Households with hard floors and low rugs want the daily sweeping and damp wiping done while nobody is at home. They need a robot vacuum cleaner and mop that maps its rooms, passes under furniture, finds its charger and never drives down the stairs. Hair, fine dust and drips are everyday conditions. The owner must be able to empty, refill and clean it without training, and to clear wound-up hair without tools.

It has to use our existing charging dock, which gives 19 V at 1 A through two upward spring contacts. They stand 73 mm apart and touch the machine about 40 mm behind its front edge. A 5.5 × 2.1 mm barrel plug must also charge it. The battery must comply with IEC 62133-2.

We mould and assemble small household appliances. We cut no metal gears, and the line is hand assembly with electric screwdrivers, with no time for shimming or adjusting.

| Need | Target or limit |
|---|---|
| Yearly volume | 60,000 |
| Factory cost | at most €95 |
| Height above the floor | at most 100 mm |
| Width in any direction, soft bristles aside | at most 370 mm |
| Mass, tank empty | at most 4.0 kg |
| Supply and running time | 14.4 V; 2 h at 36 W |
| Travel speed | at least 0.25 m/s |
| Door threshold to cross | 15 mm |
| Water | 350 ml |
| Dust, while carrying water | at least 200 ml |
| Room length to map | 7 m |
| Force on furniture before it reacts | at most 5 N |

## Design

Axes: x forward, y left, z up, origin on the floor under the centre.

**What the brief loads onto the machine**

Full of water it weighs 4.35 kg, or 43 N. Its hardest moment is the threshold. A tyre of 34 mm radius climbing 15 mm has a lever of √(34² − 19²) = 28 mm. If the two wheels carried everything, each would need 21.3 N × 28 mm = 0.60 N m. Caster and mop take part of that.

**Fitting it under 100 mm**

1. *Round body, 330 mm across.* A square front sweeps corners better but can't turn on the spot beside a wall. A 300 mm circle is too small: the suspension arms' outer pivots reach 153 mm from the centre.
2. *Lidar in a turret.* A camera would save height but needs light. The body ends at 80 mm and the turret at 100. A bought 8 m module turns under a cover of its own, so furniture never touches its head.
3. *Battery lying flat.* Two hours at 36 W is 72 Wh. Eight 18650 cells give 14.4 V × 5.2 Ah = 74.9 Wh. Standing cells would reach z 78, but the lidar's base starts at z 56. Flat, the pack is 19.3 mm high, with the main board above it. We buy it finished, with its protection board.
4. *Water and dust in one rear drawer.* A separate tank under the floor would need over 20 mm of depth for 350 ml, and clearance is 10 mm. The drawer has a central dust chamber, a water room around it and a dry pump room. The battery sits 61 mm ahead of the axle, and its moment cancels more than half of the water's.

**Getting over the threshold**

5. *Sprung arms, motor on the pivot.* The motor swings with its gears, so no gear mesh crosses the suspension. Each spring pulls 3 + 0.71 × 21.5 = 18 N at 31 mm, about 11.5 N at the tyre. The pair lifts 23 N of the empty machine's 39 N, so the arms normally rest on their upper stops. The wheels can drop about 26 mm.
6. *Four spur stages, 58:1.* The wheel runs at 85 rpm, which is 0.30 m/s. With the motor limited to 0.85 A it gives an estimated 0.6 N m. A worm at 45 % efficiency instead of 75 % would give 0.36 N m and stall on the threshold. At 0.6 N m the last mesh carries 56 N. With a form factor of 2.8, its root stress is 56 × 2.8 / (3.9 × 0.8) = 50 MPa. The acetal wheel and the PA6 pinion may see that in short peaks only, which a life test must confirm.
7. *Sintered bushes on the axle.* The inner one lies under the tyre and takes its 21 N directly. The output gear overhangs the outer one: at the peak its tooth force of 56 / cos 20° = 60 N becomes 60 × 22.2 / 9 = 148 N there, or 5.9 MPa on 5 × 5 mm. Oil-soaked bronze takes that at 85 rpm, so ball bearings would only add cost.
8. *Sloping rim.* The underside rises from z 10 at radius 138 mm, so a sill lifts the nose. The bumper's lowest ribs are at z 15.1.

**Picking up dirt**

9. *Side brushes.* Three moulded stages give 41:1. The train folds back so that the motor stands over the output. Wheels and brushes share the 370 motor size and one pinion mould, a choice made for cost.
10. *Roller.* Rubber blades and bristle rows alternate, reaching 1.2 mm into the floor's plane. A 385 motor drives it at 6.1:1, giving 0.042 N m at 1,300 rpm. It has ball bearings at the driven end and a pin in a bush at the other.
11. *Air path.* The roller throws dirt through a throat into the drawer. Air leaves through a pleated filter and a flat duct to a bought brushless fan. Soft foam seals both joints to the drawer.
12. *Mop.* A small pump feeds four drip holes through branches of equal length. Its channels lie in the mop plate and are closed by the tank floor, so no hose crosses a weld. The cloth can't lift, so it would wet low rugs: the map must keep it off them, which leaves them unswept until the cloth is taken off, or a lift must be added.

**Touching furniture gently**

13. *Floating bumper.* Two leaf springs, 0.4 × 9 mm with about 42 mm free, have a rate of 0.36 N/mm each. They start at 1 N each and reach 3 N together at 1.4 mm, where vanes cut two light beams. Solid pads stop the bumper at 4 mm.
14. *Stairs.* Six infrared sensors look down, and a switch reports each hanging wheel. From the front sensors to the trailing caster's contact it has 150.5 − 119.5 = 31 mm to stop in; reaction time and braking at 0.30 m/s must be worked out, then tested.

**Making it**

- Chassis, shells, housings and gear cases: injection-moulded PC-ABS. At 60,000 a year, moulds repay themselves, and clips, bosses and bearing seats come free. Walls are mostly 1.8 to 3.5 mm, with draft.
- Gears: moulded acetal and PA6; the intermediate ones run on pressed steel pins. Nothing is shimmed.
- Tank: two clear PC halves and the mop plate, ultrasonically welded. Blow moulding couldn't form the inner rooms.
- Tyres, roller blades and scraper: TPE. Side brush arms: TPU over an ABS hub.
- Axles and caster stem: cold-headed steel. Bumper springs and charging pads: stamped. Gaskets, flap and mop cloth: die-cut.
- Bought: motors, fan, lidar, pump, battery, switches, sensors, bearings, pins, screws and filter.

**Leads**

Each module has its own lead, which plugs into the main board. Plugs fit only sockets that are wired alike. Leads from the right rear run between the wheel's vault and a fence that keeps them off the spring.

**Assembly**

1. Build the five gear units, caster, roller, bumper and tank separately.
2. Put charging pads, sensors, speaker and caster into the chassis.
3. Lay in the wheel arms, screw down their housings and hook the springs.
4. Add brush drives, roller housing, fan, ducts and seals.
5. Add board, lidar, bumper springs and switch panel, and plug in the leads.
6. Plug in the top shell's buttons, close the bay roof and top shell with six screws from below, then fit the bumper.
7. Fit battery, roller, guard, side brushes and tank.

Roller, side brushes, caster and tank come out by hand; whether owners manage it untrained is to be tested. The battery cover has two screws.

**Check against the brief**

| Target | Verdict |
|---|---|
| Volume | not shown: moulding suits it, but mould cycles and the hand line's time per machine must be worked out |
| €95 | not yet costed, as it must be before release; served by the shared motor size and pinion, moulded gears and plain bushes |
| Height | 100 mm nominal, with no margin for tolerances, so the turret's cover must come down into the 2.4 mm of air over the lidar's head; to be measured |
| Width | met, 330 mm for the body, about 333 over a side brush's soft arm |
| Mass | to be weighed; estimated at 4.0 kg, no margin, so the mouldings must be lightened first |
| 14.4 V, 2 h at 36 W | voltage met; running time to be tested: the rated capacity gives 2.08 h with a new pack, and ageing will use up the spare, so the pack needs cells above 2.6 Ah |
| Speed | met, 0.30 m/s |
| 15 mm threshold | to be tested; torque is just enough, bumper clearance is 0.1 mm, and the caster's 11.5 mm radius relies on the sloping nose. A square edge also asks for a grip of 28 / 19 = 1.5, more than plain friction gives, so the 1.6 mm tread blocks must hook over it or grow deeper |
| Water | to be tested by filling to 350 ml |
| Dust | missed if the dust lies level; the chamber has about 230 ml below the filter (62 × 126 × 30 mm), but dust above z 19 begins to cover the inlet's flap, and 200 ml stands 200,000 / (62 × 126) = 26 mm deep, up to z 38. The inlet and its throat must rise above that level at the filter's expense, not the water's, as only 30 − 26 = 4 mm is left under the filter; whether crumbs still get up there is to be tested |
| 7 m room | met by the module's 8 m rating |
| 5 N | met head-on at the bumper, 3 N calculated; flank to be tested; missed at the turret: nothing senses a touch on the turret, and the wheels' torque allows a push of 2 × 0.6 N m / 34 mm = 35 N. Its cover must float on springs and trip a switch below 5 N; the play it needs round the lidar has to be worked out |
| Dock and plug | met, pads 73 mm apart and 165 − 124.5 = 40.5 mm behind the front edge, 5.5 × 2.1 socket; finding the dock is open: the receiver needs a 38 kHz infrared signal, and the client must say whether the dock sends one |
| IEC 62133-2 | to be certified with the pack |

Weak spots I accept:

- The fan gives an estimated 2.4 kPa sealed, modest for deep carpet.
- The roller housing doesn't float, so thick rugs load it.
- Fan, roller and lidar at full rating take 35 W alone, so 36 W is an average, not a peak; a power budget has yet to show that cleaning keeps to it.
- The side brushes' tips brush the tyres.
- With 5.5 mm of trail, the caster needs a greased stem to swivel.

I haven't yet drawn the floating, lower turret cover, the higher dust inlet or the lighter mouldings, nor chosen the larger cells; the model below still has the old ones. All hold up its release, since each answers a target that is missed or has too little margin.

design.py (build123d, millimetres) builds the pieces and their assembly, and ends with product, the parts list, where each made piece names the folder of its shop programs. Its other words: bodies: what moves as one, the first standing still; joins: how the copies of a body hold; joints: a tree, each at 0 in the pose drawn; stops: copies that meet at the end of a range; couples: gears, screws, belts and cables; followers: pushed along until they touch; rolls: how it runs on the floor; springs: their two ends; cables: drawn only; order: each copy with the way it comes from, and how far; show: about six seconds of the product at work; along: threaded on before the wire is fixed; bends: pressed aside as the other moves; yearly: how many are made in a year; spec: the ratings, loads, sizes and flows of such a product; drives: what moves each axis; tools: tool points with their payload. Part 1 of 5:

FILE: design.py
"""Robot vacuum and mop with a laser turret."""
import math
from collections import namedtuple
from functools import cache

from build123d import *


# ---------------------------------------------------------------- moulding and fastening
WALL = 2.5  # covers
HEAVY = 3.5  # floors and roofs that carry load
RIB = 2.0
THIN = 1.8  # gear cases and ducts
DRAFT = 0.6  # degrees
SHUT = 3.2  # degrees; an edge along which the halves of a mould shut on each other leans so much
COVE = 1.4  # inside corners of the tank and the chassis; thinner walls take half their thickness
VESTIGE = 0.6  # room for what is left of a gate
SIDES = (1, -1)  # left, right
SCREW, PILOT, CLEAR, BOSS = 2.9, 2.35, 3.3, 6.2  # thread-forming screw ISO 7049 ST2.9, its holes and boss
SMALL, SMALL_PILOT, SMALL_CLEAR, SMALL_BOSS = 2.2, 1.75, 2.5, 5.0  # the same for ST2.2
SCREW_L = 9.5
PIN, PIN_SEAT, PIN_GUIDE, PIN_RUN = 2.0, 1.98, 2.08, 2.12  # dowel pin ISO 2338: pressed, located and running bores

# ---------------------------------------------------------------- body
R = 165
BELLY = 10  # underside of the chassis
FLOOR = BELLY + HEAVY
CREASE, RISE, BLEND = 138, 1 / 3, 15  # the underside is flat to this radius, then rises; inside, the crease is blended
SKIRT, SHOULDER, TOP = 22, 75.5, 80
DECK_UNDER, DECK_TOP, DECK_RIBS = 73.5, 77, 68.4
PLATE_R, PLATE_GAP, TRIM_R, RIM_R = 152.7, 0.5, 156.4, 160.8
PLATE_GATE, TRIM_GATE = (-10, 0), (-154.8, 0)  # on their glued sides
SHELL_END, BUMPER_END = -7, -2
SHELL_SCREWS = [(x, s * y) for x, y in ((116, 57), (-13, 153), (-64, 127)) for s in SIDES]
POST_TOP = 62

# bumper
TRAVEL, BUMPER_WALL, PANE_T = 4, 2.9, 1.6
STEP_R, FRONT_R = 154, 161.7  # about the bumper's centre, wherever it is pushed
FLOAT, FLOAT_BACK = 2, 1.4  # a push on its flank moves it so far aside, and a ramp so far back
LEDGE = (17.6, 20.2)
STRIP_LOW, STRIP_IN, STRIP_SEAT = 15.4, 154.8, 18.5  # it clears a threshold of 15
STRIP_SCREWS = [(r * math.cos(math.radians(a)), s * r * math.sin(math.radians(a))) for r, a in ((160, 8), (160, 49), (158.2, 85)) for s in SIDES]
STRIP_RIBS = (10, 37, 63)
SPACER = 6.4
WINDOW_X, WINDOW_Z = 34.3, (24.5, 53)
EYE_X, EYE_Z = (54.8, 124.5), (24.5, 29)  # the wall sensor's pane
FOOT_AT, SIDE_FOOT_TURN, FOOT_KNEE = (139.5, 68), 69, 28.5  # ribs that ride on the ledge
BEAM_AT, BEAM_TURN, TRIP, VANE_Z, VANE_W = (128, 70.5), 45, 1, (27.2, 29), 9  # a vane on each front foot cuts a beam after 1.4 of a push from ahead
FORK_L, FORK_W, FORK_H, FORK_GAP, FORK_DEEP, FORK_BEAM = 10.8, 6.4, 13, 5, 8.3, 2.2  # slotted optical switch
STOP_Y, STOP_TOP = (28, 54), 27  # pads that take the bumper's blow
LEAF_T, LEAF_Z, LEAF_X, LEAF_TIP, LEAF_BEND, LEAF_CORNER = 0.4, 50, 148.2, 57.5, 2, 0.6
LEAF_KINK, LEAF_SET = (18, 4), 4  # place and angle; free, the kink is so many degrees more: 1 N a leaf, and 3 N for both at the trip
LEAF_Y, LEAF_FOOT, LEAF_BLADE = (3, 15), 130, (54, 63)
LEAF_SCREW, LEAF_PEG = (140.5, 9), (133.5, 9)

# turret and buttons
LIDAR_X, TURRET_R, COLLAR_R, CAP_R, CAP_T, HEIGHT = 45, 36, 38.5, 32, 0.6, 100
SLOT_Z, POSTS, POST_ARC = (83, 91), 3, 19
TURRET_EAR_Z, TURRET_EAR_T = 72.5, 2.2
TURRET_SCREWS = [(LIDAR_X + 44 * math.cos(math.radians(a)), 44 * math.sin(math.radians(a))) for a in (60, 120, 240, 300)]
KEY_X, KEY_PITCH, KEY_L, KEY_W, PINHOLE_X = 118.5, 26, 46, 19, 96
KEY_FLANGE, KEY_BOARD_Z, KEY_SCREWS = 1.2, 66, [(KEY_X, s * 30) for s in SIDES]
KEY_STROKE, KEY_FOAM, KEY_SEAT = 0.5, 2, DECK_TOP - KEY_FLANGE - 1.5  # the pads under the key are squeezed by a quarter
KEY_PAD, KEY_PADS = (2.5, 6), [(KEY_X + s * (KEY_W / 2 + 0.4), 0) for s in SIDES]
BOARD_T, TACT_H = 1.6, 5

# switch panel, in a frame turned to face it
PANEL_TURN, PANEL_Y, PANEL_TOP, PANEL_FLOOR = -114, (-33.4, 21.2), 48.5, 159
ROCKER_AT, SOCKET_AT, PANEL_RIB = (7.3, 35.6), (-7.8, 35.6), (-2.3, -0.7)
SOCKET_FLOOR, SOCKET_L = 161.5, 11  # the socket stands further out than the rocker, clear of the shell's screw post behind it

# underside
BAY_X, BAY_Y, BAY_TOP = -58, 128.9, 66.5
COVER_X, COVER_Y, COVER_T = (25, 113), 80, 2.8
REBATE = BELLY + COVER_T + 2.6
COVER_SCREWS, COVER_TABS = [(108.3, s * 28.5) for s in SIDES], [s * 75 for s in SIDES]
POCKET_X, POCKET_Y, POCKET_TOP = (27.4, 101.8), 67.5, 33.8
ROOF = POCKET_TOP + 3
CELL, PACK_H, PACK_Z, PACK_FOAM = 18.4, 19.3, BELLY + COVER_T + 0.3, 2
PACK_PINS_AT, PACK_PINS_SIZE = (43, -58), (8, 14)
PACK_KEY = (-CELL, 54, 4.5)  # a notch between two cells: its place across the pack, its inner end and its depth
PAD_X, PAD_Y, PAD_L, PAD_W, PAD_T = 124.5, 36.5, 20, 13, 0.4
PAD_LEG_W, PAD_BEND, PAD_LAP, PAD_SLOT = 4, 0.4, 4, 1.8  # a slot passes a leg with the lead that is soldered to it beforehand
CLIFFS = [(150.5, 6.3, 90, 16.5), (150.5, -6.3, 90, 16.5), (41, 148.5, -15, 17), (41, -148.5, 15, 17), (-66.5, 116.4, 0, 11.5), (-66.5, -116.4, 0, 11.5)]  # x, y, turn, seat
CLIFF_L, CLIFF_W, CLIFF_H = 11, 6, 9
SPEAKER_AT, SPEAKER_Z, SPEAKER_D = (-45, 132), 16.5, 20
EYE_R, EYE_SEAT, FRONT_EYE_TURN = 155.3, 38, 16  # faces of the dock receiver and of the two obstacle sensors beside it
WALL_EYE_TURN, WALL_EYE_R, WALL_EYE_SEAT = -56.5, 157.5, 23.6

# caster
CASTER_X, CASTER_WELL, CASTER_ROOF, TRAIL, CASTER_R, CASTER_W = 125, 20, 31.1, 5.5, 11.5, 16.6
STEM_D, STEM_FOOT, STEM_COLLAR, STEM_CLIP, STEM_TOP = 4, 25, 30, 38.2, 41
STEM_COLLAR_R, CLIP_GROOVE, GRIP_RING = 3.4, (3.2, 0.55), (4.5, 0.45)  # the ring closes in its groove, so the caster pulls out from below
CASTER_PIN, TAIL_PIN = (2.5, 24), (PIN, 12)

# ---------------------------------------------------------------- gear trains: (module, pinion, wheel) from the motor on
SHIFT, BACKLASH = 0.3, 0.16  # in modules
ROOT_ROUND = 0.4  # the round between two teeth rises to the base circle, and at least so many modules
WHEEL_TRAIN = [(0.5, 11, 35), (0.5, 12, 34), (0.6, 11, 29), (0.8, 11, 27)]
WHEEL_LEVELS = [(2.1, 4.1), (4.6, 6.9), (7.4, 10.3), (10.5, 14.4)]
BRUSH_TRAIN = [(0.5, 11, 38)] * 3
BRUSH_LEVELS = [(8.8, 11.5), (5.6, 8.3), (2.4, 5.1)]
ROLLER_TRAIN = [(0.6, 11, 36), (0.6, 14, 32), (0.6, 32, 26)]
ROLLER_LEVELS, ROLLER_HUBS, ROLLER_PIN = [(2.1, 5.7), (6.0, 10.3)], (3.45, 8.95), (1.2, 10)
WEB_SINK, IDLER_SINK = 0.5, 1.8  # a gear's web lies so far below its hub and rim
WHEEL_GATES, BRUSH_GATES, ROLLER_GATES = (4, 4, 4, 6), (4, 5), (4, 4.5, 6)  # radii at which the gears are gated, from the motor on
GATE_GROOVE = (2.8, 0.5)  # width and depth of the groove in a wall that faces a gate
LEAD_IN = 0.3  # chamfer where a shaft is pressed in


def centres(train):
    """How far each shaft of a train in line lies from its output shaft, the motor's first."""
    steps = [m * (a + b) / 2 for m, a, b in train]
    return [sum(steps[k:]) for k in range(len(steps) + 1)]


# drive wheels; an arm's frame has x from the axle to the motor and z outward
TYRE_R, TYRE_Y, TYRE_W, RIM_D, RIM_DRAFT, TREAD, BLOCKS = 34, 100, 19, 56, 0.8, 1.6, 20
LUGS, LUG_W, LUG_H = 10, 3, 0.8  # on the rim, in pockets of the tyre
AXLE_X, ARM_TILT, DROP = 4, 4.5, 30
ARM_SHAFTS = centres(WHEEL_TRAIN)
ARM = ARM_SHAFTS[0]
PIVOT_X, PIVOT_Z = AXLE_X + ARM * math.cos(math.radians(ARM_TILT)), TYRE_R - ARM * math.sin(math.radians(ARM_TILT))
ARM_Y, ARM_R, ARM_H, ARM_PIN = 120, 15, 14.7, (0.5, 16)
ARM_SCREWS = [(u, s * 12.7) for u in (14, 35) for s in SIDES]
JOURNAL_R, STUB_R, HORN_W, HORN_H, HORN_T, FIN_R = 13.9, 4, 8, 35, 4.2, 18.5
AXLE_D, AXLE_SQUARE, AXLE_TIP, AXLE_Z, AXLE_NECKS = 5, 3.6, 3.2, (-18.3, 14.2), (-12.6, 8.2)
BUSH_D, BUSH_L, BUSH_Z = 9, 5, (-12.2, -3.2)  # sintered bush 5 x 9 x 5
WELL_X, WELL_Y, WELL_WALL = (-32, -12.3, 70), (98.3, 120.7, 139), 2.3
WELL_R = 155.9  # the corner that the front wall takes off
WELL_ROOF = TYRE_R + ARM_R + 0.05
WELL_SCREWS = [(-24, 127), (76.5, 118), (32, 91.8)]
SPRING_Z, SPRING_X, SPRING_D, SPRING_WIRE = 61.5, (-9, PIVOT_X - HORN_W / 2), 7.5, 0.9  # its hooks bear at SPRING_X
SPRING_EYE, SPRING_NOSE = 2.2, (3, 4.4, 2.6)  # an eye for each hook, and the nose that the hook goes round
FENCE_END = 40  # a fence on each wheel housing keeps the leads off the spring
HORN_Y = ARM_Y + ARM_H - HORN_T / 2

# side brushes; a gear case's frame has z up from its floor
BRUSH_X, BRUSH_Y, BRUSH_Z, BRUSH_TURN, BRUSH_H, BRUSH_PIN = 87, 97, 20.6, -3, 11.7, 14
BRUSH_SHAFTS = [(centres(BRUSH_TRAIN)[2] * math.cos(math.radians(30)), s * centres(BRUSH_TRAIN)[2] / 2) for s in SIDES]
BRUSH_EARS = [(-2, s * 16.8) for s in SIDES]
THRUST_R, THRUST_W = (6.6, 8.4), 3  # a post under the lid, between the output gear's gate and its teeth
BRUSH_SQUARE, BRUSH_JOURNAL, BRUSH_ARMS, BRUSH_POSE = 7, 10.2, 3, 62
SQUARE_TIP, SQUARE_GROOVE, SQUARE_TURN, CLICK_W, CLICK_BARB = 5, 10.2, 45, 4, 0.35
BRUSH_ARM, BRUSH_REACH, HUB_TOP, BRUSH_MOTOR_TURN = 38, 82, 11.6, 120
HUB_R, HUB_NECK, HUB_STEP, HUB_FOOT = 11, 9, 8.2, 3
TUFT_D, TUFT_ROOT, TUFT_Z, TUFT_SLOPE = 2.4, 22, 8.3, 7  # a tuft's axis starts at TUFT_Z and slopes down; the floor bends its tip up by 3.6

# roller; its gear case's frame has x from the roller to the motor and z outward
ROLLER_X, ROLLER_Y, ROLLER_Z, ROLLER_R = -24, -1.2, 17, 18.2  # blades and bristles reach 1.2 into the floor's plane
ROLLER_POSE = 39
CORE_R, CORE_L, CORE_BORE, CORE_SOCKET, SPIGOT_L, VEE = 8.5, 151, 4.9, 5.9, 8, 4.5
BLADE_T, BLADE_FOOT, BLADE_ROOT, BLADE_RING = 1.6, 4, 1.2, 2.5
BRISTLE_D, BRISTLE_DEEP, BRISTLE_Y = 2.4, 2.4, range(-63, 64, 6)
ROLLER_SQUARE, ROLLER_SOCKET, SOCKET_Z = 5, 5.75, (-3.2, 3.6)  # loose enough to tilt the roller in
MAIN_BEARING, MAIN_BEARING_Z, END_BEARING, NOSE_HOLE = (10, 15, 4), 1, (4, 9, 4), 11  # 6700 and 684
IDLE_PIN, IDLE_PIN_Z, IDLE_BUSH = (3, 12), -2, (3, 6, 4)  # sintered bush 3 x 6 x 4
CAP_GAP, CAP_L, CAP_BUSH_Z = 2.3, 10.5, 2.2
TUNNEL_R, TUNNEL_Y, FLANGE_Z, FLANGE_T = 18.8, (-80.5, 77.5), 21, 2.5
THROAT_Y, THROAT_TOP, NOTCH_Y = (-36, 32), 35.5, (-58, 54)
DRIVE_Y, DRIVE_TILT, DRIVE_H, DRIVE_SEAT = -83, 45, 10.6, 0.4
DRIVE_SHAFTS = centres(ROLLER_TRAIN)
DRIVE_SCREWS = [(30, s * 16.5) for s in SIDES]
HOUSING_SCREWS = [(9.5, -25), (9.5, 28), (-49.5, 97.3), (-49.5, -87)]
GUARD_X, GUARD_Y, GUARD_LOW, MOUTH_X, MOUTH_Y = (-58.5, 0.2), (-82.8, 91), 6.5, (-43, -6), (-79, 76.7)
GUARD_SCREWS = [(-47.8, -2 + s * y) for y in (23, 65) for s in SIDES]
LATCHES, LATCH_W, SILL = [-2 + s * 45 for s in SIDES], 15, (11, 14, 20.7)
GUARD_TABS, SCRAPER_T = [-2 + s * 50 for s in SIDES], 1.2
SILL_X, GUARD_STOPS, GUARD_STOP = BAY_X + 2.8, [-2 + s * 74 for s in SIDES], (2.5, 8)  # the sill's front face, and the lugs of the guard that bear on it
TAB_SEAT = BELLY + 1.6  # the floor is thinner where the guard hooks over it

# fan, ducts, lidar, main board
FAN_AT, FAN_R, FAN_Z, FAN_EYE, FAN_EAR_Z = (11, 65.5), 30, (39.5, 54), 13, 46
FAN_SCREWS = [(46, 58), (-24, 58)]
DUCT_Z, DUCT_X, DUCT_Y = (55, 66), -57.7, 46.3
DUCT_SCREWS = [(-30, -27), (-42, 60)]
EXHAUST_X, EXHAUST_Y, EXHAUST_Z, EXHAUST_MOUTH = (-54.5, -35), 74, (35.5, 54.2), (-72, -22)
EXHAUST_SCREWS = [(-49, 69.8), (-23, 136.5)]
LIDAR_Z, LIDAR_MOTOR_X, LIDAR_SCREWS = 56, 91, [(x, s * y) for x, y in ((37, 39.5), (92, 20)) for s in SIDES]
LIDAR_BELT, LIDAR_PULLEYS = 71, (29, 5.8)
BOARD_Z, BOARD_X, BOARD_Y, BOARD_NOSE = 43.5, (52, 108), 78, (128, 46)
BOARD_SCREWS, BOARD_PROPS = [(x, s * 62) for x in (64, 96) for s in SIDES], [(119, s * 16) for s in SIDES]
SOCKETS = {  # on the main board: x, y, turn
    **{f"{side} {name}": (x, s * y, turn + 180 * (s < 0 and not turn)) for s, side in zip(SIDES, ("left", "right")) for name, x, y, turn in (
        ("rear cliff", 58.5, 73.5, 0), ("wheel", 70, 73.5, 0), ("drop", 80.5, 73.5, 0), ("side cliff", 89, 73.5, 0), ("bumper", 98.5, 73.5, 0), ("brush", 104, 52, 270),
        ("front cliff", 123.5, 15, 270), ("obstacle", 115.5, 8.5, 270))},
    "battery": (58, -51, 270), "switch": (75, -49.5, 270), "roller": (58, -39, 270), "pump": (56, -63, 270), "fan": (56, 55, 270), "speaker": (56, 44, 270), "wall": (104, -64, 270),
    "socket": (113, -41.5, 180), "pads": (123.5, -38, 270), "dock": (123.5, 0, 270), "buttons": (123.5, 34, 270), "lidar": (113, 41.5, 0)}
KEY_SOCKET, PITCHES = (KEY_X + 4.6, 0), {"PicoBlade": 1.25, "ZH": 1.5, "PH": 2, "XH": 2.5, "VH": 3.96, "NV": 5}  # plugs by Molex and JST
SERIES = {"battery": "VH", "switch": "NV", "roller": "VH", "pads": "XH", "socket": "XH", "left drop": "ZH", "right drop": "ZH", "dock": "ZH", "pump": "ZH",
          "lidar": "PicoBlade", "speaker": "PicoBlade"}  # all others are PH; a plug fits only sockets that are wired alike
Motor = namedtuple("Motor", "can length shaft boss boss_h tabs spacing thread pitch depth")
MOTOR_370, MOTOR_385 = Motor(24.4, 30.8, 2, 6.2, 1.6, 3, 17, 3, 0.5, 4), Motor(27.7, 37.8, 2.3, 10, 2, 5, 16, 2.5, 0.45, 3.5)

# ---------------------------------------------------------------- water tank, as it lies against its stops; its seals push it back 0.6 onto its latch
PULLED = 49
TANK_X, TANK_WALL, SEAM, TANK_TOP = -59.9, 2.8, 50, 65.5
WING = [(TANK_X, 109.4), (-74.2, 109.4), (-112, 133.4)]  # side above the skirt line
KEEL = [(TANK_X + 5, 105.6), (-113, 105.6), (-125, 120.5)]  # side below it, which guides the tank
DUST_X, DUST_Y, LID_Z = -125.4, 63.4, 63.5
LID = [(TANK_X - 0.2, 72), (-111, 72), (-111, 66), (-128, 66)]
PUMP_WALL_X, PUMP_AT, HOSE_BEND, HOSE_D, HOSE_BORE = -84.7, (-73, -78), 7.7, 4, 2.4
PUMP_PORTS = [(PUMP_AT[0] + s * 4, PUMP_AT[1]) for s in (-1, 1)]
SUCTION_AT, DRIP_AT = [(x, y - 2 * HOSE_BEND) for x, y in PUMP_PORTS]  # nipples on the floor of the pump's room
STRAINER_AT, STRAINER_SPIGOT = (-92.5, -88), 3
DIRECTOR = (0.6, 0.3)  # foot and height of the ridge that melts in an ultrasonic weld
PLUG_AT, PLUG_D = (-97, -82), 12
PLUG_TAB, PLUG_WELL = (18, 9), (28, 12, 4.5)  # the tab's reach and width, and the finger well under it
COLUMNS = [(-143, s * 72.5) for s in SIDES]
CONTACT_Y, CONTACT_W, CONTACT_H = -88, 14, 6
CATCH_X, CATCH_W, CATCH_H, CATCH_DROP, SHELF = (-143.5, -139.7), 25, 2.2, 4, (42.7, 45)
CHAMBER_X, CHAMBER_Y, LATCH_COVE, HAND_Y, HAND_Z = -139.3, 19.3, 1, 17, (41, 62)
RECESS_X, RECESS_Y, RECESS_TOP = -138, 37, 24
TAIL_X, TAIL_Z, TAIL_R, TAIL_SEAT, TAIL_GATE = -150.5, 13, 4.5, 6.5, 5.4
MOP_Z, CLOTH_T = 3.5, 4  # the floor squeezes the cloth against its plate; the arms' springs keep the wheels down, so it bears 4 to 8 N
MOP_NOSE, MOP_RAMP, CLOTH_BEND = (TANK_X - 3, 9), 25, 5  # the plate's front is a ramp, and the cloth follows it
RAMP_X = MOP_NOSE[0] - (MOP_NOSE[1] - MOP_Z) / math.tan(math.radians(MOP_RAMP))
CHANNEL, DRIP_D, DRIP_PITCH, FORKS_X = 1.2, 1, 50, (-78, -86)
MOP_PEGS, TAPES, TAPE_SIZE, RAMP_TAPE = [(-100, s * 52) for s in SIDES], [(-100, s * DRIP_PITCH) for s in (-1, 0, 1)], (40, 20, 1), (7, 160, 1)
FRAME_H, TAPE_T, TAPE_W, TAPE_GAP = 3.5, 2, 3, 1.5  # the filter's frame, and the foam tape round it and round the lid's rim
OUTLET_Y, OUTLET_Z, FOAM_T, FOAM_WEB, FLAP_TOP, LATCH_SPRING = 44, 56.5, 4, 4, 40.5, (6, 0.6)

ADD, CUT = Mode.ADD, Mode.SUBTRACT
LEAN, SHUT_LEAN = math.tan(math.radians(DRAFT)), math.tan(math.radians(SHUT))
UP = (Align.CENTER, Align.CENTER, Align.MIN)
ACROSS = Plane(origin=(0, 0, 0), x_dir=(1, 0, 0), z_dir=(0, -1, 0))  # sketch in x and z, heights along -y
ALONG = Plane.YZ  # sketch in y and z, heights along x


# ---------------------------------------------------------------- sketches
def rect(x0, x1, y0, y1, r=0):
    with BuildSketch() as sketch:
        with Locations(((x0 + x1) / 2, (y0 + y1) / 2)):
            RectangleRounded(abs(x1 - x0), abs(y1 - y0), r) if r else Rectangle(abs(x1 - x0), abs(y1 - y0))
    return sketch.sketch


def disc(r, *at):
    with BuildSketch() as sketch:
        with Locations(*(at or [(0, 0)])):
            Circle(r)
    return sketch.sketch


def polygon(*points, r=0):
    area = sum(a[0] * b[1] - b[0] * a[1] for a, b in zip(points, points[1:] + points[:1]))
    with BuildSketch() as sketch:
        Polygon(*(points if area > 0 else points[::-1]), align=None)
        if r:
            fillet(sketch.vertices(), r)
    return sketch.sketch


def bar(a, b, width):
    """A slot between the centres a and b."""
    with BuildSketch() as sketch:
        SlotCenterPoint(((a[0] + b[0]) / 2, (a[1] + b[1]) / 2), b, width)
    return sketch.sketch


def belt_round(*circles):
    """The outline of a band round circles (x, y, radius), given anticlockwise."""
    turns = [math.atan2(b[1] - a[1], b[0] - a[0]) - math.acos((a[2] - b[2]) / math.dist(a[:2], b[:2])) for a, b in zip(circles, circles[1:] + circles[:1])]
    on = lambda c, t: (c[0] + c[2] * math.cos(t), c[1] + c[2] * math.sin(t))
    with BuildSketch() as sketch:
        with BuildLine():
            for k, circle in enumerate(circles):
                sweep_by = (turns[k] - turns[k - 1]) % math.tau
                if circle[2]:
                    ThreePointArc(on(circle, turns[k - 1]), on(circle, turns[k - 1] + sweep_by / 2), on(circle, turns[k]))
                Line(on(circle, turns[k]), on(circles[(k + 1) % len(circles)], turns[k]))
        make_face()
    return sketch.sketch


def grown(sketch, by, kind=Kind.INTERSECTION):
    with BuildSketch() as bigger:
        add(sketch)
        offset(amount=by, kind=kind)
    return bigger.sketch


def union(sketches):
    first, *rest = sketches
    return first + rest if rest else first


def coved(sketch, r=COVE):
    """The sketch with its inside corners rounded."""
    with BuildSketch() as plan:
        add(sketch)
        fillet([corner for corner in plan.vertices() if (sketch & disc(0.1, (corner.X, corner.Y))).area > 0.6 * disc(0.1).area], r)
    return plan.sketch


def tied(outline, places):
    """A wall's outline, with the screw bosses beside it blended in."""
    return grown(union([grown(plan, RIB, Kind.ARC) for plan in (outline, *(disc(BOSS / 2 - 0.05, at) for at in places))]), -RIB, Kind.ARC)


def mirrored(points):
    """A side's corners, and the other side's on the way back."""
    return [*points, *((x, -y) for x, y in points[::-1])]


def polar(r, degrees):
    return r * math.cos(math.radians(degrees)), r * math.sin(math.radians(degrees))


def teeth(module, count, shift):
    """Involute spur gear, 20 degrees, with fully rounded roots and a tooth on the x axis."""
    angle = math.radians(20)
    pitch, base = module * count / 2, module * count / 2 * math.cos(angle)
    tip, root = pitch + module * (1 + shift), pitch - module * (1.25 - shift)
    involute = lambda r: math.tan(math.acos(base / r)) - math.acos(base / r)
    half = lambda r: math.degrees((math.pi / 2 + 2 * shift * math.tan(angle) - BACKLASH / 2) / count + involute(pitch) - involute(max(r, base)))
    foot = max(base, root + ROOT_ROUND * module)
    flank = (foot, (2 * foot + tip) / 3, tip)
    edges = []
    for k in range(count):
        at = lambda r, side, k=k: polar(r, 360 * k / count + side * half(r))
        for side in SIDES:
            edges.append(Edge.make_three_point_arc(*(at(r, side) for r in flank)))
        edges += [Edge.make_line(at(tip, -1), at(tip, 1)), Edge.make_three_point_arc(at(foot, 1), polar(root, 360 * (k + 0.5) / count), at(foot, -1, k + 1))]
    return Face(Wire(edges))


# ---------------------------------------------------------------- features
def prism(sketch, z0, z1, angle=DRAFT, on=Plane.XY):
    """The sketch extruded from z0 to z1 of a plane; its walls close in by the draft angle on the way."""
    neutral, solids = Plane(origin=(0, 0, z0), z_dir=(0, 0, z1 - z0)), []
    for face in sketch.faces():
        solid = Solid.extrude(face.moved(Pos(0, 0, z0)), (0, 0, z1 - z0))
        if angle:
            solid = solid.draft([f for f in solid.faces() if abs(f.normal_at().Z) < 0.5], neutral, angle)
        solids.append(solid.moved(on.location))
    return Part(solids)


def spun(*profile, at=(0, 0), arc=(0, 360)):
    """A profile of (radius, z) revolved about an upright axis."""
    with BuildPart() as part:
        revolve(Pos(*at) * Rot(0, 0, arc[0]) * (Plane.XZ * polygon(*profile)), Axis((*at, 0), (0, 0, 1)), arc[1] - arc[0])
    return part.part


def rounded(shape, r, mouth):
    """The shape with its outside corners rounded, but for those in the level of its mouth. Cut from a piece, it leaves round inside corners."""
    with BuildPart() as part:
        add(shape)
        fillet([edge for edge in sharp_edges(part.part, inside=False) if abs(edge.center().Z - mouth) > 0.01], r)
    return part.part


def rounded_floor(shape, r):
    """The shape with the edges of its lowest face rounded."""
    with BuildPart() as part:
        add(shape)
        fillet(part.faces().sort_by(Axis.Z)[0].edges(), r)
    return part.part


def sharp_edges(part, inside=True):
    """The inside corners of a part, or its outside corners; a shallow crease is none."""
    sides, found = {}, ShapeList()
    for face in part.faces():
        for edge in face.edges():
            sides.setdefault(edge, []).append((face.normal_at(edge @ 0.5), edge % 0.5))
    for edge, ((first, along), *others) in sides.items():
        if others and first.get_angle(others[0][0]) > 25 and (first.cross(others[0][0]).dot(along) < 0) == inside:
            found.append(edge)
    return found


def pad(sketch, z0, z1, angle=DRAFT, on=Plane.XY):
    add(prism(sketch, z0, z1, angle, on))


def pocket(sketch, z0, z1, angle=DRAFT, on=Plane.XY):
    add(prism(sketch, z0, z1, angle, on), mode=CUT)


def bore(d, at, z0, z1, angle=0, on=Plane.XY):
    pocket(disc(d / 2, *at), z0, z1, angle, on)


def press_seat(d, mouth, bottom):
    """A bore on the z axis that grips over its last 3 mm, behind a lead-in and a relief."""
    r, out = d / 2, math.copysign(1, mouth - bottom)
    add(spun((0, bottom), (r, bottom), (r, bottom + 3 * out), (r + 0.3, bottom + 3.3 * out), (r + 0.35, mouth), (0, mouth)), mode=CUT)


def lead_in(sketch, mouth, inward):
    """A chamfer at the mouth of a hole of this outline; inward is 1 or -1, along z."""
    pocket(grown(sketch, LEAD_IN), mouth, mouth + inward * LEAD_IN * 1.1, 45)


def bosses(*groups, d=BOSS, pilot=PILOT):
    """Screw bosses, cored to their foot. A group is (places, foot, top)."""
    add([prism(disc(d / 2, *at), foot, top, 0.5) for at, foot, top in groups])
    add([prism(disc(pilot / 2, *at), top, foot + math.copysign(1, top - foot), 0.5) for at, foot, top in groups], mode=CUT)


def below_belly(lift=0, blend=0):
    """All that lies under the underside, lifted by so much, and with its crease blended by this radius."""
    with BuildPart() as part:
        add(spun((0, 0), (R + 20, 0), (R + 20, BELLY + (R + 20 - CREASE) * RISE + lift), (CREASE, BELLY + lift), (0, BELLY + lift)))
        if blend:
            fillet(part.edges().filter_by(GeomType.CIRCLE).sort_by(SortBy.RADIUS)[0], blend)
    return part.part


# ---------------------------------------------------------------- frames
def arm_frame(side):
    return Plane(origin=(AXLE_X, side * ARM_Y, TYRE_R), x_dir=(PIVOT_X - AXLE_X, 0, PIVOT_Z - TYRE_R), z_dir=(0, side, 0)).location


def brush_frame(side):
    return Pos(BRUSH_X, side * BRUSH_Y, BRUSH_Z) * Rot(0, 0, side * BRUSH_TURN)


def beam_frame(side):
    """Its origin lies in the beam of a bumper switch, and x points out of the switch's slot."""
    return Pos(BEAM_AT[0], side * BEAM_AT[1], sum(VANE_Z) / 2) * Rot(0, 0, side * BEAM_TURN)


def eye_frame(turn, r, seat):
    """An infrared sensor that looks outward."""
    return Rot(0, 0, turn) * Pos(r, 0, seat + CLIFF_W / 2) * Rot(0, -90, 0) * Rot(0, 0, 90)


def drop_switch(side):
    """It hangs lever down over a wheel arm's pivot, the lever's tip toward the rear."""
    x, y, z = DROP_SWITCH
    return Plane(origin=(x, side * y + (side > 0) * SWITCH_T, z), x_dir=(-1, 0, 0), z_dir=(0, -1, 0)).location


def placed(frame, points, z=0):
    return [tuple((frame * Pos(x, y, z)).position)[:2] for x, y in points]


DRIVE_FRAME = Plane(origin=(ROLLER_X, DRIVE_Y, ROLLER_Z), x_dir=(polar(1, DRIVE_TILT)[0], 0, polar(1, DRIVE_TILT)[1]), z_dir=(0, -1, 0)).location
DRIVE_LUGS = [((DRIVE_FRAME * Pos(u, v)).position.X, (DRIVE_FRAME * Pos(u, v)).position.Z) for u, v in DRIVE_SCREWS]
BRUSH_SCREWS = [at for s in SIDES for at in placed(brush_frame(s), BRUSH_EARS)]
BRUSH_SEAT = BRUSH_Z + BRUSH_H - THIN
SWITCH_L, SWITCH_T, SWITCH_PEGS, SWITCH_HINGE, SWITCH_LIFT, SWITCH_SWING = 12.8, 5.8, [(s * 3.25, 0) for s in SIDES], (-5.4, 5.3), 12.5, 10.5
SWITCH_WORKED = 6.1  # the lever's height when pressed: midway between switching (6.39) and its stop (5.83)
DROP_SWITCH = (PIVOT_X + 4.2, ARM_Y + 2.2, PIVOT_Z + FIN_R + SWITCH_WORKED - 0.1)


# ================================================================ body
def front_plan(r):
    """What stays within r of the bumper's centre, wherever the bumper is pushed."""
    return disc(r, PUSHED) & disc(r, (-FLOAT_BACK, FLOAT)) & disc(r, (-FLOAT_BACK, -FLOAT))


def strip_slot(x, y):
    """Room of a post of the bumper's strip. Pushed inward, the post climbs a ramp, down which the springs bring it back."""
    out, r, spare = math.copysign(1, y), SPACER / 2, 1.15
    centres = [(0, 4), (-TRAVEL - 0.3, 4), (-TRAVEL - 0.3, -0.5), (-FLOAT_BACK * spare, -FLOAT * spare), (0, 0)]
    return belt_round(*[(x + u, y + out * v, r) for u, v in centres][::int(out)])


def well_outline(side, by=0):
    """Plan of a wheel well."""
    (x0, x1, x2), (y0, y1, y2) = WELL_X, WELL_Y
    corners = ((x0 - by, y0 - by), (x2 + by, y0 - by), (x2 + by, y2 + by), (x1 - by, y2 + by), (x1 - by, y1 + by), (x0 - by, y1 + by))
    return polygon(*((x, side * y) for x, y in corners)) & disc(WELL_R + by, PUSHED)


def arm_saddles(side):
    """Bearings of a wheel arm: round the motor's sleeve, and round the stub on its cover."""
    pivot = (PIVOT_X, PIVOT_Z)
    return [prism(disc(r + 0.15, pivot), -side * (y - 4), -side * (y + 4), 0, ACROSS) for r, y in ((JOURNAL_R, WELL_Y[0] - 1), (STUB_R, WELL_Y[2] + 1))]


def cover_outline(by=0):
    return rect(COVER_X[0] - by, COVER_X[1] + by, -COVER_Y - by, COVER_Y + by, 5 + by) - disc(CASTER_WELL + 2.9 - by, (CASTER_X, 0))


def cliff_outline(cliff, by):
    x, y, turn, _ = cliff
    return Pos(x, y) * Rot(0, 0, turn) * rect(-CLIFF_L / 2 - by, CLIFF_L / 2 + by, -CLIFF_W / 2 - by, CLIFF_W / 2 + by)


def pack_pins_outline(by=0):
    w, length = PACK_PINS_SIZE
    return rect(-w / 2 - by, w / 2 + by, -length / 2 - by, length / 2 + by)


def bay_outline(side_line, by):
    """The bay's plan for one of the tank's side lines."""
    (_, y0), *rest = side_line
    return polygon(*mirrored([(BAY_X + max(by - 0.7, 0), y0 + by), *((x + by / 3, y + by) for x, y in rest), (-R - 20, rest[-1][1] + by)]))


PUSHED, FRONT_HALF = (-TRAVEL, 0), rect(SHELL_END, R + 10, -R - 10, R + 10)
BRUSH_AXES = [(BRUSH_X, s * BRUSH_Y) for s in SIDES]


FORK_PLANS = [Pos(0, 0, -sum(VANE_Z) / 2) * beam_frame(s) for s in SIDES]
EYES = [(turn, EYE_R, EYE_SEAT) for turn in (0, FRONT_EYE_TURN, -FRONT_EYE_TURN)] + [(WALL_EYE_TURN, WALL_EYE_R, WALL_EYE_SEAT)]


def fork_outline(by=0):
    return rect(FORK_BEAM - FORK_L - by, FORK_BEAM + 0.1, -FORK_W / 2 - by, FORK_W / 2 + by)


def eye_seat(turn, r, seat):
    """Room of a sensor that looks outward, and the slot that it looks through."""
    half = CLIFF_L / 2
    return [Rot(0, 0, turn) * prism(plan, LEAF_Z, z) for plan, z in ((rect(r - CLIFF_H - 0.3, r + 0.3, -half - 0.35, half + 0.35), seat), (rect(r, r + 6, 0.7 - half, half - 0.7), seat + 0.6))]


def footed(plan, foot, top, angle=DRAFT, level=None):
    """A wall of the chassis, with a cove that runs out just under the face it stands on: the floor, or a flat at this level."""
    floor = Pos(0, 0, -0.05) * (prism(disc(R + 10), 0, level, 0) if level else below_belly(HEAVY, BLEND))
    with BuildPart() as wall:
        add(floor)
        pad(plan, foot, top, angle)
        fillet([edge for edge in sharp_edges(wall.part) if edge.length > 4 * COVE], COVE)
        add(prism(grown(plan, 1.5 * COVE, Kind.ARC), 0, TOP, 0), mode=Mode.INTERSECT)
        add(Pos(0, 0, -0.5) * floor, mode=CUT)
    return wall.part


def chassis_tub():
    """Floor and walls: a rim behind, and in front a stepped ledge, under which the bumper's strip slides."""
    edge = R - 0.4
    with BuildPart() as tub:
        add(below_belly(HEAVY, BLEND) & prism(disc(edge - 2.4), BELLY - 1, SKIRT, 0))
        pad(disc(edge) - disc(edge - 2.4), BELLY - 1, SKIRT, 0)
        pocket(FRONT_HALF - front_plan(STEP_R - 1), 0, TOP, 0)
        step = prism(front_plan(STEP_R), LEDGE[0], FLOOR - 1, 1) + prism(front_plan(FRONT_R), *LEDGE, 0) - prism(front_plan(STEP_R - WALL + 0.1), LEDGE[1], FLOOR - 1, 0.7)
        add(step & prism(FRONT_HALF, 0, TOP, 0))
        add(spun((STEP_R - 3, FLOOR - 0.5), (STEP_R + 0.5, FLOOR - 0.5), (STEP_R + 0.5, STRIP_LOW + 0.4), at=PUSHED, arc=(-80, 80)), mode=CUT)  # rides up a threshold
        # wheel wells, up to the arms' pivots
        add([footed(tied(well_outline(s, WELL_WALL + 0.2), [(x, s * y) for x, y in WELL_SCREWS]) - well_outline(s, -0.2), FLOOR - 1, PIVOT_Z) for s in SIDES])
        pocket(rect(WELL_X[2] - 20, R, -R, R) - front_plan(STEP_R + 0.2), 0, LEDGE[0], 0)
        # front wall, open where the bumper's ribs and springs reach in
        ring = disc(FRONT_R - 0.1, PUSHED) - disc(FRONT_R - 2.8, PUSHED)
        boss_y, gap = [y for _, y in STRIP_SCREWS[::2]], SPACER / 2 + FLOAT + 0.4
        tall = [(s * 81, s * (boss_y[1] - gap)) for s in SIDES]
        low = [(s * a, s * b) for s in SIDES for a, b in ((7.5, boss_y[0] - gap), (boss_y[0] + gap, 60))]
        for spans, top in ((tall, DECK_UNDER - 0.2), (low, LEAF_Z - 0.5)):
            plan = ring & union([rect(0, R, a, b) for a, b in spans])
            pad(plan, LEDGE[1] - 1, top)
            add(footed(plan, LEDGE[1] - 1, top, level=LEDGE[1]) & prism(disc(FRONT_R - 1.5, PUSHED), 0, SKIRT, 0))
        pad(ring & rect(0, R, -9, 9), LEDGE[1] - 1, EYE_SEAT + CLIFF_W)
        pad((disc(R - BUMPER_WALL, PUSHED) - disc(FRONT_R - 2, PUSHED)) & union([rect(0, R, s * (STOP_Y[0] + 1), s * STOP_Y[1]) for s in SIDES]), sum(LEDGE) / 2, STOP_TOP, 0.65)
        # side walls behind the shell's skirt
        ring = front_plan(STEP_R - 0.3) - front_plan(STEP_R - 3.6)
        pad(ring & rect(-8, 30, -R, R), FLOOR - 1, DECK_UNDER - 0.2)
        add(footed(ring & rect(SHELL_SCREWS[2][0], 30, -R, R), FLOOR - 1, POST_TOP + 1.5))
        add(footed(ring & rect(-8, 30, -R, R), FLOOR - 1, SKIRT + 5, level=LEDGE[1]) & prism(FRONT_HALF - front_plan(STEP_R - 2), 0, SKIRT, 0))
        ring = disc(R - 3.7) - disc(R - 7)
        pad(ring & (rect(-41, -10, -R, 0) + rect(EXHAUST_MOUTH[1] + 1, -10, 0, R)), LEDGE[0] + 0.4, DECK_UNDER - 0.2)
        pad(ring & rect(-88, EXHAUST_MOUTH[0] - 1, 0, R), LEDGE[0] + 0.4, BAY_TOP - 0.5)
        add(footed(ring & (rect(-41, -10, -R, 0) + rect(-88, -10, 0, R)), LEDGE[0] + 0.4, EXHAUST_Z[0] - 0.2) & prism(disc(R - 2.8), 0, TOP, 0))
        # bay: an upper wall round the tank's wings, and a lower one that they slide on
        inside = disc(R - 3.1)
        pad(coved((bay_outline(WING, 3.6) - bay_outline(WING, 0.7)) & inside), SILL[0], BAY_TOP, 0.55)
        sides = disc(R - 4) - bay_outline(WING, 2) - rect(-R, 0, GUARD_Y[0] - 0.3, GUARD_Y[1] + 0.3)
        add(footed(bay_outline(WING, 3.5) & disc(R), SILL[0], SKIRT + 10, 0.55) & prism(sides, 0, SKIRT + 5, 0))
        pad((bay_outline(KEEL, 3.3) - bay_outline(KEEL, 0.5)) & rect(-R, BAY_X - 0.1, -R, R) & inside, SILL[0], SKIRT)
        # coves in the pit between the two
        pit = (bay_outline(WING, 2) - bay_outline(KEEL, 2)) & rect(-R, WING[1][0] - 3, -R, R) & disc(R - 4)
        add([footed((bay_outline(line, outer) - bay_outline(line, inner)) & rect(-R, WING[1][0], -R, R) & disc(R), SILL[0], SKIRT + 10) & prism(pit, 0, SKIRT, 0)
             for line, inner, outer in ((WING, 0.8, 3.5), (KEEL, 0.6, 3.2))])
        # collar of the roller's opening
        collar = footed(tied(rect(BAY_X - 10, 5.5, -90, GUARD_Y[1] + 2.8, COVE + 2.3), HOUSING_SCREWS[:3]), FLOOR - 1, FLANGE_Z, level=FLOOR)
        front, side = (prism(plan, FLOOR - 0.05, TOP, -DRAFT) for plan in (rect(-R, 3.2, -R, R), rect(-R, 3.2, -R, GUARD_Y[1] + 0.4, COVE)))
        add((collar & prism(rect(BAY_X + 2, R, -80, R), 0, TOP, 0)) - (rounded_floor(front, COVE) & side))
    return tub.part


def chassis_pockets():
    """Battery pocket with the rebate of its cover, caster well, dishes of the side brushes, and their ribs."""
    half = RIB / 2
    with BuildPart() as pockets:
        add(footed(grown(rect(*COVER_X, -COVER_Y, COVER_Y, 5), WALL), FLOOR - 1, REBATE, level=FLOOR))
        add(footed(rect(POCKET_X[0] - 2.9, POCKET_X[1] + 2.9, -POCKET_Y - HEAVY, POCKET_Y + HEAVY, 4), FLOOR, ROOF, level=REBATE))
        fillet(pockets.edges().group_by(Axis.Z)[-1], HEAVY)
        add(footed(disc(CASTER_WELL + 2.8, (CASTER_X, 0)), FLOOR - 1, CASTER_ROOF + 3))
        add(footed(disc(4.4, (CASTER_X, 0)), CASTER_ROOF, STEM_CLIP - 0.2, level=CASTER_ROOF + 3))
        pad(disc(15.4, *BRUSH_AXES), FLOOR - 1, 15.8)
        pad(disc(SMALL_BOSS / 2, *COVER_SCREWS), FLOOR, 23)
        pad(disc(SMALL_BOSS / 2 + 2.6, *COVER_SCREWS), FLOOR, REBATE + 1)
        ribs = [rect(7.5, POCKET_X[0] - 1, y - half, y + half) for y in (-58, -40, -12, 12, 42)]
        ribs += [rect(POCKET_X[1] + 1, x, s * y - half, s * y + half) for s in SIDES for y, x in ((53, 135), (37.5, 115))]
        ribs += [rect(x - half, x + half, s * (POCKET_Y + 1), s * y) for s in SIDES for x, y in ((33.5, 87), (70, 80))]
        pad(union(ribs), FLOOR - 1, POCKET_TOP - 0.5)
        grid = [rect(x - half, x + half, -48, POCKET_Y) for x in (31, 53)] + [rect(x - half, x + half, -POCKET_Y, POCKET_Y) for x in (72, 85)]
        pad(union(grid + [rect(31, POCKET_X[1], y - half, y + half) for y in (-47, -30, -10, 10, 30, 47)]), ROOF - 1, ROOF + 2.3, 1)
    return pockets.part


def chassis_mounts():
    """Posts, seats, stops and pegs"""
    with BuildPart() as mounts:
        add(footed(disc(5.9, *SHELL_SCREWS), FLOOR - 1, POST_TOP + 1.5))
        pad(union([rect(x - 2.2, x + 2.2, y + math.copysign(4.4, y), y + math.copysign(6.6, y)) for x, y in SHELL_SCREWS[2:4]]), LEDGE[1], POST_TOP, 0.5)
        pad(disc(SPEAKER_D / 2 + 1.8, SPEAKER_AT) - disc(SPEAKER_D / 2 - 1.5, SPEAKER_AT), FLOOR - 1, SPEAKER_Z + 2.5)
        pad(union([cliff_outline(c, 1.6) for c in CLIFFS[:4]]), FLOOR - 1, 24)
        pad(union([cliff_outline(c, 2.2) for c in CLIFFS[4:]]), FLOOR - 1, 19)
        pad(union([rect(BAY_X + 2, WELL_X[0] - 1, s * 107 - RIB / 2, s * 107 + RIB / 2) for s in SIDES]), FLOOR - 1, PIVOT_Z - 1)
        pad(Rot(0, 0, PANEL_TURN) * union([bar((x - 3, y), (x, y), 2) for x, y in ((155.4, PANEL_Y[0] + 0.5), (157.6, PANEL_Y[1] + 0.5))]), LEDGE[0], 34)
        # each bumper switch stands on two ribs, between cheeks and against a back
        foot = sum(VANE_Z) / 2 - FORK_H / 2
        add([at * prism(fork_outline(1.7) - rect(2 - FORK_L + FORK_BEAM, 10, -1.8, 1.8), FLOOR - 1, foot + 2.8) for at in FORK_PLANS])
        add([at * prism(fork_outline(0.1), foot + 3, foot, 0) for at in FORK_PLANS], mode=CUT)
        pad(union([bar((LEAF_PEG[0], s * LEAF_PEG[1]), (LEAF_SCREW[0] - 2.6, s * LEAF_PEG[1]), 2.8) for s in SIDES]), CASTER_ROOF + 1, LEAF_Z)
        pad(disc(1.8, *BOARD_PROPS), CASTER_ROOF + 1, BOARD_Z)
        pad(disc(1, *[(LEAF_PEG[0], s * LEAF_PEG[1]) for s in SIDES]), LEAF_Z, LEAF_Z + 2, 0)
        # ribs that cradle the sensors which look outward
        cheeks = lambda r0, r1: union([rect(r0, r1, s * (CLIFF_L / 2 - 1.3), s * (CLIFF_L / 2 + 1.8)) for s in SIDES])
        under_ledge = prism(FRONT_HALF - front_plan(STEP_R - 1), 0, LEDGE[1] - 1, 0)
        wall = disc(FRONT_R - 1, PUSHED) - disc(FRONT_R - 2.7, PUSHED)
        for turn, r, seat in EYES[1:]:
            plan = Rot(0, 0, turn) * cheeks(r - CLIFF_H - 2, r + 0.8)
            if abs(turn) == FRONT_EYE_TURN:  # these run into the front wall
                plan = coved(plan + (wall & Rot(0, 0, turn) * rect(0, R, -11, 11)))
            add(prism(plan, FLOOR, seat + 4) - under_ledge)
        pad(rect(EYE_R - 1.4, EYE_R + 1, -7.3, 7.3), LEDGE[1] - 1, EYE_SEAT + 4)
        pad(union([rect(EYE_R - CLIFF_H - 2.2, EYE_R - CLIFF_H + 0.8, s * 2.2, s * 4.4) for s in SIDES]), CASTER_ROOF + 1, EYE_SEAT + 4)
    return mounts.part


def chassis_hollows():
    """Rooms that open downward."""
    with BuildPart() as hollows:
        gate = Pos(sum(COVER_X) / 2, COVER_Y) * rect(-3, 3, -1, VESTIGE, 0.3)  # the seam widens at the cover's gate
        pad(cover_outline(0.25) + gate, BELLY - 3, BELLY + COVER_T, 0)
        add(rounded(prism(rect(*POCKET_X, -POCKET_Y, POCKET_Y), BELLY, POCKET_TOP), COVE, BELLY))
        add(spun((0, 0), (CASTER_WELL + 1.7, 0), (CASTER_WELL + 1.7, BELLY), (CASTER_WELL + 0.2, BELLY + 2.6), (CASTER_WELL, CASTER_ROOF), (0, CASTER_ROOF), at=(CASTER_X, 0)))
        fillet(hollows.edges().filter_by(GeomType.CIRCLE).filter_by_position(Axis.Z, CASTER_ROOF - 0.1, CASTER_ROOF + 0.1), COVE)
        add([spun((0, 0), (12.8, 0), (12.8, BELLY - 1.4), (12.2, 13), (7.4, 13), (7.4, 17), (0, 17), at=at) for at in BRUSH_AXES])
        pad(disc(3.6, *SHELL_SCREWS), BELLY - 1, POST_TOP - WALL)
        pad(disc(SMALL_BOSS / 2 + 1.2, *COVER_SCREWS), BELLY, BELLY + COVER_T + 1.4)
    return hollows.part

def chassis_openings():
    """Openings in the floor and in the bay's front wall."""
    horns, through = -103.2, (BAY_X - 3, BAY_X + 6)  # behind horns the chassis lies inside the tank's rim
    wheels = [polygon(*((x, s * y) for x, y in ((-30, 98.6), (45, 98.6), (45, 119), (58, 119), (58, 138.7), (-12, 138.7), (-12, 120.4), (-30, 120.4))), r=COVE) for s in SIDES]
    roller = rect(SILL_X, GUARD_X[1] + 0.3, GUARD_Y[0] - 0.3, GUARD_Y[1] + 0.3)
    legs = [rect(PAD_X - PAD_LEG_W / 2 - 0.3, PAD_X + PAD_LEG_W / 2 + 0.3, s * PAD_Y + t * (PAD_L / 2 - PAD_SLOT), s * PAD_Y + t * (PAD_L / 2 + 0.3)) for s in SIDES for t in SIDES]
    with BuildPart() as openings:
        pad(union(wheels), PIVOT_Z, 0, 0)
        add([prism(disc(ARM_R + 0.6, (PIVOT_X, PIVOT_Z)), s * ARM_Y, s * (WELL_Y[2] - 1.9), 0, ACROSS) for s in SIDES])
        pad(union([roller] + legs), 0, FLOOR, 0)
        pad(rect(ROLLER_X - 11.4, ROLLER_X + 13, DRIVE_Y - DRIVE_H - THIN - 0.4, DRIVE_Y + 1), 0, FLOOR + 2 * COVE, 0)
        pad(disc(0.9, SPEAKER_AT, *[(SPEAKER_AT[0] + x, SPEAKER_AT[1] + y) for x, y in (polar(5.5, 30 + 60 * k) for k in range(6))]), 0, SPEAKER_Z + 1, 0)
        pad(union([rect(COVER_X[0] - 0.25, COVER_X[0] + 6, y - 3.3, y + 3.3) for y in COVER_TABS]), BELLY, REBATE + 1, 0)
        pad(union([rect(GUARD_X[1], 2.9, y - 6.5, y + 6.5) for y in GUARD_TABS]), FLOOR + COVE, TAB_SEAT, 0)
        pad(union([strip_slot(*at) for at in STRIP_SCREWS]), LEDGE[0] - 3, SKIRT, 0)
        pad(union([cliff_outline(c, -0.7) for c in CLIFFS]), 0, 18, 0)
        pad(Pos(*PACK_PINS_AT) * pack_pins_outline(0.15), POCKET_TOP - 1, ROOF + 1, 0)  # seat of the battery's connector
        # the bay, and notches in its wall for the roller's housing, the guard's latches and the pump's contacts
        pad((bay_outline(KEEL, 0.5) & rect(-R - 20, BAY_X, -R, R)) + (rect(-R, horns, -R, R) - disc(R - 3)), 0, TOP, 0)
        pad(rect(-R, horns, -R, R) & bay_outline(WING, 0.7), TOP, SKIRT, 0)
        pad(rect(BAY_X - 1, BAY_X + 3, GUARD_Y[0] - 0.3, GUARD_Y[1] + 0.3), 0, SILL[0], 0)
        pad(rect(*through, NOTCH_Y[0] - 0.7, NOTCH_Y[1] + 0.7), TOP, SILL[2])
        pad(union([rect(*through, y - LATCH_W / 2 - 0.6, y + LATCH_W / 2 + 0.6) for y in LATCHES]), SILL[2] + 1, SILL[1])
        pad(rect(*through, CONTACT_Y - CONTACT_W / 2 - 0.4, CONTACT_Y + CONTACT_W / 2 + 0.4), TOP, SEAM - CONTACT_H / 2)
    return openings.part


@cache
def make_chassis():
    with BuildPart() as chassis:
        add(chassis_tub())
        add(chassis_pockets())
        add(chassis_mounts())
        # screw bosses; the tall ones on the battery's pocket have a cove
        add(footed(disc(BOSS / 2, *LIDAR_SCREWS), POCKET_TOP + 1, LIDAR_Z, 0.5, ROOF))
        bosses(([(x, s * y) for x, y in WELL_SCREWS for s in SIDES], FLOOR - 1, PIVOT_Z), (BRUSH_SCREWS, FLOOR, BRUSH_SEAT), (HOUSING_SCREWS, FLOOR - 1.5, FLANGE_Z),
               (EXHAUST_SCREWS[1:], FLOOR - 1, EXHAUST_Z[0]), (BOARD_SCREWS, POCKET_TOP + 0.1, BOARD_Z), (LIDAR_SCREWS, POCKET_TOP + 1, LIDAR_Z),
               (FAN_SCREWS[:1], POCKET_TOP + 1, FAN_EAR_Z), ([(LEAF_SCREW[0], s * LEAF_SCREW[1]) for s in SIDES], CASTER_ROOF + 1, LEAF_Z))
        # underside, with a low guard round each side brush
        add(below_belly(), mode=CUT)
        add([spun((0, BELLY - 1.4), (14, BELLY - 1.4), (18, BELLY + 0.2), (18.2, FLOOR + 0.1), (0, FLOOR + 0.1), at=at) for at in BRUSH_AXES])
        add(chassis_hollows(), mode=CUT)
        add(chassis_openings(), mode=CUT)
        pad(union([rect(TANK_X - (SEAM - SILL[0]) * LEAN, BAY_X + 1.5, s * 99, s * 101.4) for s in SIDES]), SILL[0], SEAM - 2)  # stops of the tank
        x, y, deep = sum(POCKET_X) / 2 + PACK_KEY[0], *PACK_KEY[1:]
        pad(rect(x - 1, x + 1, y + 1.5, POCKET_Y + 1), POCKET_TOP + 0.5, PACK_Z + PACK_H - deep + 0.5)  # keeps a reversed battery out
        # seats that open upward, then holes
        seats = [prism(cliff_outline(c, 0.2), 26, c[3]) for c in CLIFFS] + [saddle for s in SIDES for saddle in arm_saddles(s)] + [room for eye in EYES for room in eye_seat(*eye)]
        add([*seats, prism(disc(SPEAKER_D / 2 + 0.1, SPEAKER_AT), SPEAKER_Z + 3, SPEAKER_Z), prism(disc(BOSS / 2 + 0.25, *SHELL_SCREWS), POST_TOP + 2, POST_TOP, 0)], mode=CUT)
        pocket(disc(CLEAR / 2, *SHELL_SCREWS) + disc(SMALL_PILOT / 2, *COVER_SCREWS) + disc(STEM_D / 2 + 0.075, (CASTER_X, 0)), BELLY, POST_TOP + 1, 0)
        stem = STEM_D / 2 + 0.075  # both mouths of its bore close the caster's ring
        add([spun((0, z), (stem + 0.4, z), (stem, z + inward * 0.45), (0, z + inward * 0.45), at=(CASTER_X, 0)) for z, inward in ((CASTER_ROOF, 1), (STEM_CLIP - 0.2, -1))], mode=CUT)
    return chassis.part


def make_bay_roof():
    """Lies on the bay's walls, round two bosses of the top shell, which holds it down by its ribs."""
    top, ears = BAY_TOP + HEAVY, SHELL_SCREWS[4:]
    plan = bay_outline(WING, 3.2) & disc(R - 3.9) & rect(-R, BAY_X - 0.2, -R, R)
    with BuildPart() as roof:
        pad(plan + union([bar(at, (at[0], 0.85 * at[1]), 11) for at in ears]), BAY_TOP, top)
        ribs = [rect(-R, BAY_X - 2, y - RIB / 2, y + RIB / 2) for y in range(-100, 101, 40)] + [rect(x - RIB / 2, x + RIB / 2, -R, R) for x in (-61, -85, -109, -133)]
        pad(union(ribs) & grown(plan, -1) & disc(PLATE_R + 3), top, DECK_UNDER, 1)
        pocket(rect(CATCH_X[0] - 0.05, CATCH_X[1] + 2, -CATCH_W / 2 - 1, CATCH_W / 2 + 1), BAY_TOP, top, 0)  # the tank's latch catches here
        bore(BOSS + 0.3, ears, BAY_TOP, top)
    return roof.part


def outer_wall(by=0):
    """Foot and shoulder of the side wall, so far inside its skin."""
    return (R - by, SKIRT), (R - 0.6 - by, SHOULDER)


def inside_wall(by):
    """All that lies inside the side wall's skin by so much."""
    (r0, z0), (r1, z1) = outer_wall(by)
    lean = (r1 - r0) / (z1 - z0)
    return spun((0, 0), (r0 - lean * z0, 0), (r0 + lean * (TOP + 5 - z0), TOP + 5), (0, TOP + 5), arc=(-180, 180))


def panel_outline(by=0):
    """Its sides lean for the shell's mould"""
    middle, foot, top = (SKIRT + PANEL_TOP) / 2, SKIRT - 10, PANEL_TOP + by
    wide, narrow = by + (middle - foot) * SHUT_LEAN, by - (top - middle) * SHUT_LEAN
    return polygon((PANEL_Y[0] - wide, foot), (PANEL_Y[1] + wide, foot), (PANEL_Y[1] + narrow, top), (PANEL_Y[0] - narrow, top), r=1)


def key_outline(by=0):
    return bar((KEY_X, (KEY_W - KEY_L) / 2), (KEY_X, (KEY_L - KEY_W) / 2), KEY_W + 2 * by)


def turret_ears(by=0):
    return union([bar((LIDAR_X + (x - LIDAR_X) * 0.84, y * 0.84), (x, y), 7 + 2 * by) for x, y in TURRET_SCREWS])


def bay_opening():
    return polygon(*[(y, z) for z, y in mirrored([(0, BAY_Y + 0.8), (BAY_TOP, BAY_Y)])], r=5)


def exhaust_slots():
    return union([rect(x, x + 14, z, z + 1.9, 0.9) for x in (EXHAUST_MOUTH[0] + 2 + 16 * n for n in range(3)) for z in (EXHAUST_Z[0] + 2.1 + 3.4 * k for k in range(5))])


@cache
def make_top_shell():
    half = RIB / 2
    with BuildPart() as shell:
        # deck, and the rim and side wall of the rear half; in front the deck ends inside the bumper's travel
        revolve(Plane.XZ * polygon((0, DECK_UNDER), (157.4, DECK_UNDER), (159.3, 77), (160.2, 77), (R - 3.1, 74.3), (R - WALL, SKIRT), *outer_wall(), (163.6, 78), (161.8, TOP), (160.2, TOP),
                                   (TRIM_R + 0.3, 78.6), (TRIM_R + 0.2, DECK_TOP), (0, DECK_TOP)))
        ahead = rect(SHELL_END, R + 10, -R - 10, R + 10)
        pocket(ahead - disc(TRIM_R), TOP + 1, 0, 0)
        pad((ahead & front_plan(FRONT_R - 1.4)) - disc(PLATE_R), DECK_UNDER, DECK_UNDER + 1.6, 0)
        # openings: the bay, the switch panel, the exhaust
        pocket(bay_opening(), -R - 5, -95, 0, ALONG)
        add(Rot(0, 0, PANEL_TURN) * prism(panel_outline(0.2), 150, R + 5, 0, ALONG), mode=CUT)
        pocket(exhaust_slots(), -R - 5, -143, 0, ACROSS)
        # ribs under the deck, clear of the wheels, the lidar and the buttons
        grid = [rect(x - half, x + half, -R, R) for x in (-52, -30, -8, 14, 36, 58, 80, 102, 124)] + [rect(-52, R, s * y - half, s * y + half) for y in (0, 26, 51, 72, 93, 127) for s in SIDES if y or s > 0]
        clear = union([rect(LIDAR_X - 41, R, -50, 50)] + [rect(-22, 100, s * 94, s * 126) for s in SIDES])
        pad(((union(grid) & disc(146)) + ((disc(147) - disc(147 - RIB)) & rect(-53, R, -R, R))) - (clear & disc(144)), DECK_UNDER + 1, DECK_RIBS, 1)
        # pockets for the turret's ears and the key, and bosses
        pad(turret_ears(2.4), DECK_UNDER + 1, TURRET_EAR_Z - 2.2)
        pad(key_outline(4.3), DECK_UNDER + 1, KEY_SEAT - 2, 0)
        bosses((SHELL_SCREWS, DECK_TOP - 0.5, POST_TOP))
        bosses((KEY_SCREWS, DECK_TOP, KEY_BOARD_Z + BOARD_T), d=SMALL_BOSS, pilot=SMALL_PILOT)
        pad(disc(SMALL_BOSS / 2, *TURRET_SCREWS), TURRET_EAR_Z, 64.5)
        pocket(turret_ears(0.3), DECK_TOP + 1, TURRET_EAR_Z)
        bore(SMALL_PILOT, TURRET_SCREWS, 60, TOP)
        # the turret's opening; a notch in it and two dimples take the gates of turret, top plate and trim ring
        pocket(disc(COLLAR_R + 0.25, (LIDAR_X, 0)) + rect(LIDAR_X, LIDAR_X + COLLAR_R + 0.25 + VESTIGE, -2.5, 2.5, 0.5), 60, TOP, 0)
        pocket(disc(3.5, PLATE_GATE) + disc(1.5, TRIM_GATE), DECK_TOP, DECK_TOP - VESTIGE, 5)
        pocket(key_outline(2.7), DECK_TOP + 1, KEY_SEAT, 0)
        pocket(key_outline(-1) + disc(2, (PINHOLE_X, 0)), 70, TOP, 0)
    return shell.part


def make_top_plate():
    with BuildPart() as plate:
        revolve(Plane.XZ * polygon((0, DECK_TOP), (PLATE_R, DECK_TOP), (PLATE_R - 0.05, TOP - 0.6), (PLATE_R - 0.7, TOP), (0, TOP)))
        pocket(disc(COLLAR_R + 0.4, (LIDAR_X, 0)) + key_outline(0.25) + disc(0.9, (PINHOLE_X, 0)), DECK_TOP - 1, TOP + 1, 0)
    return plate.part
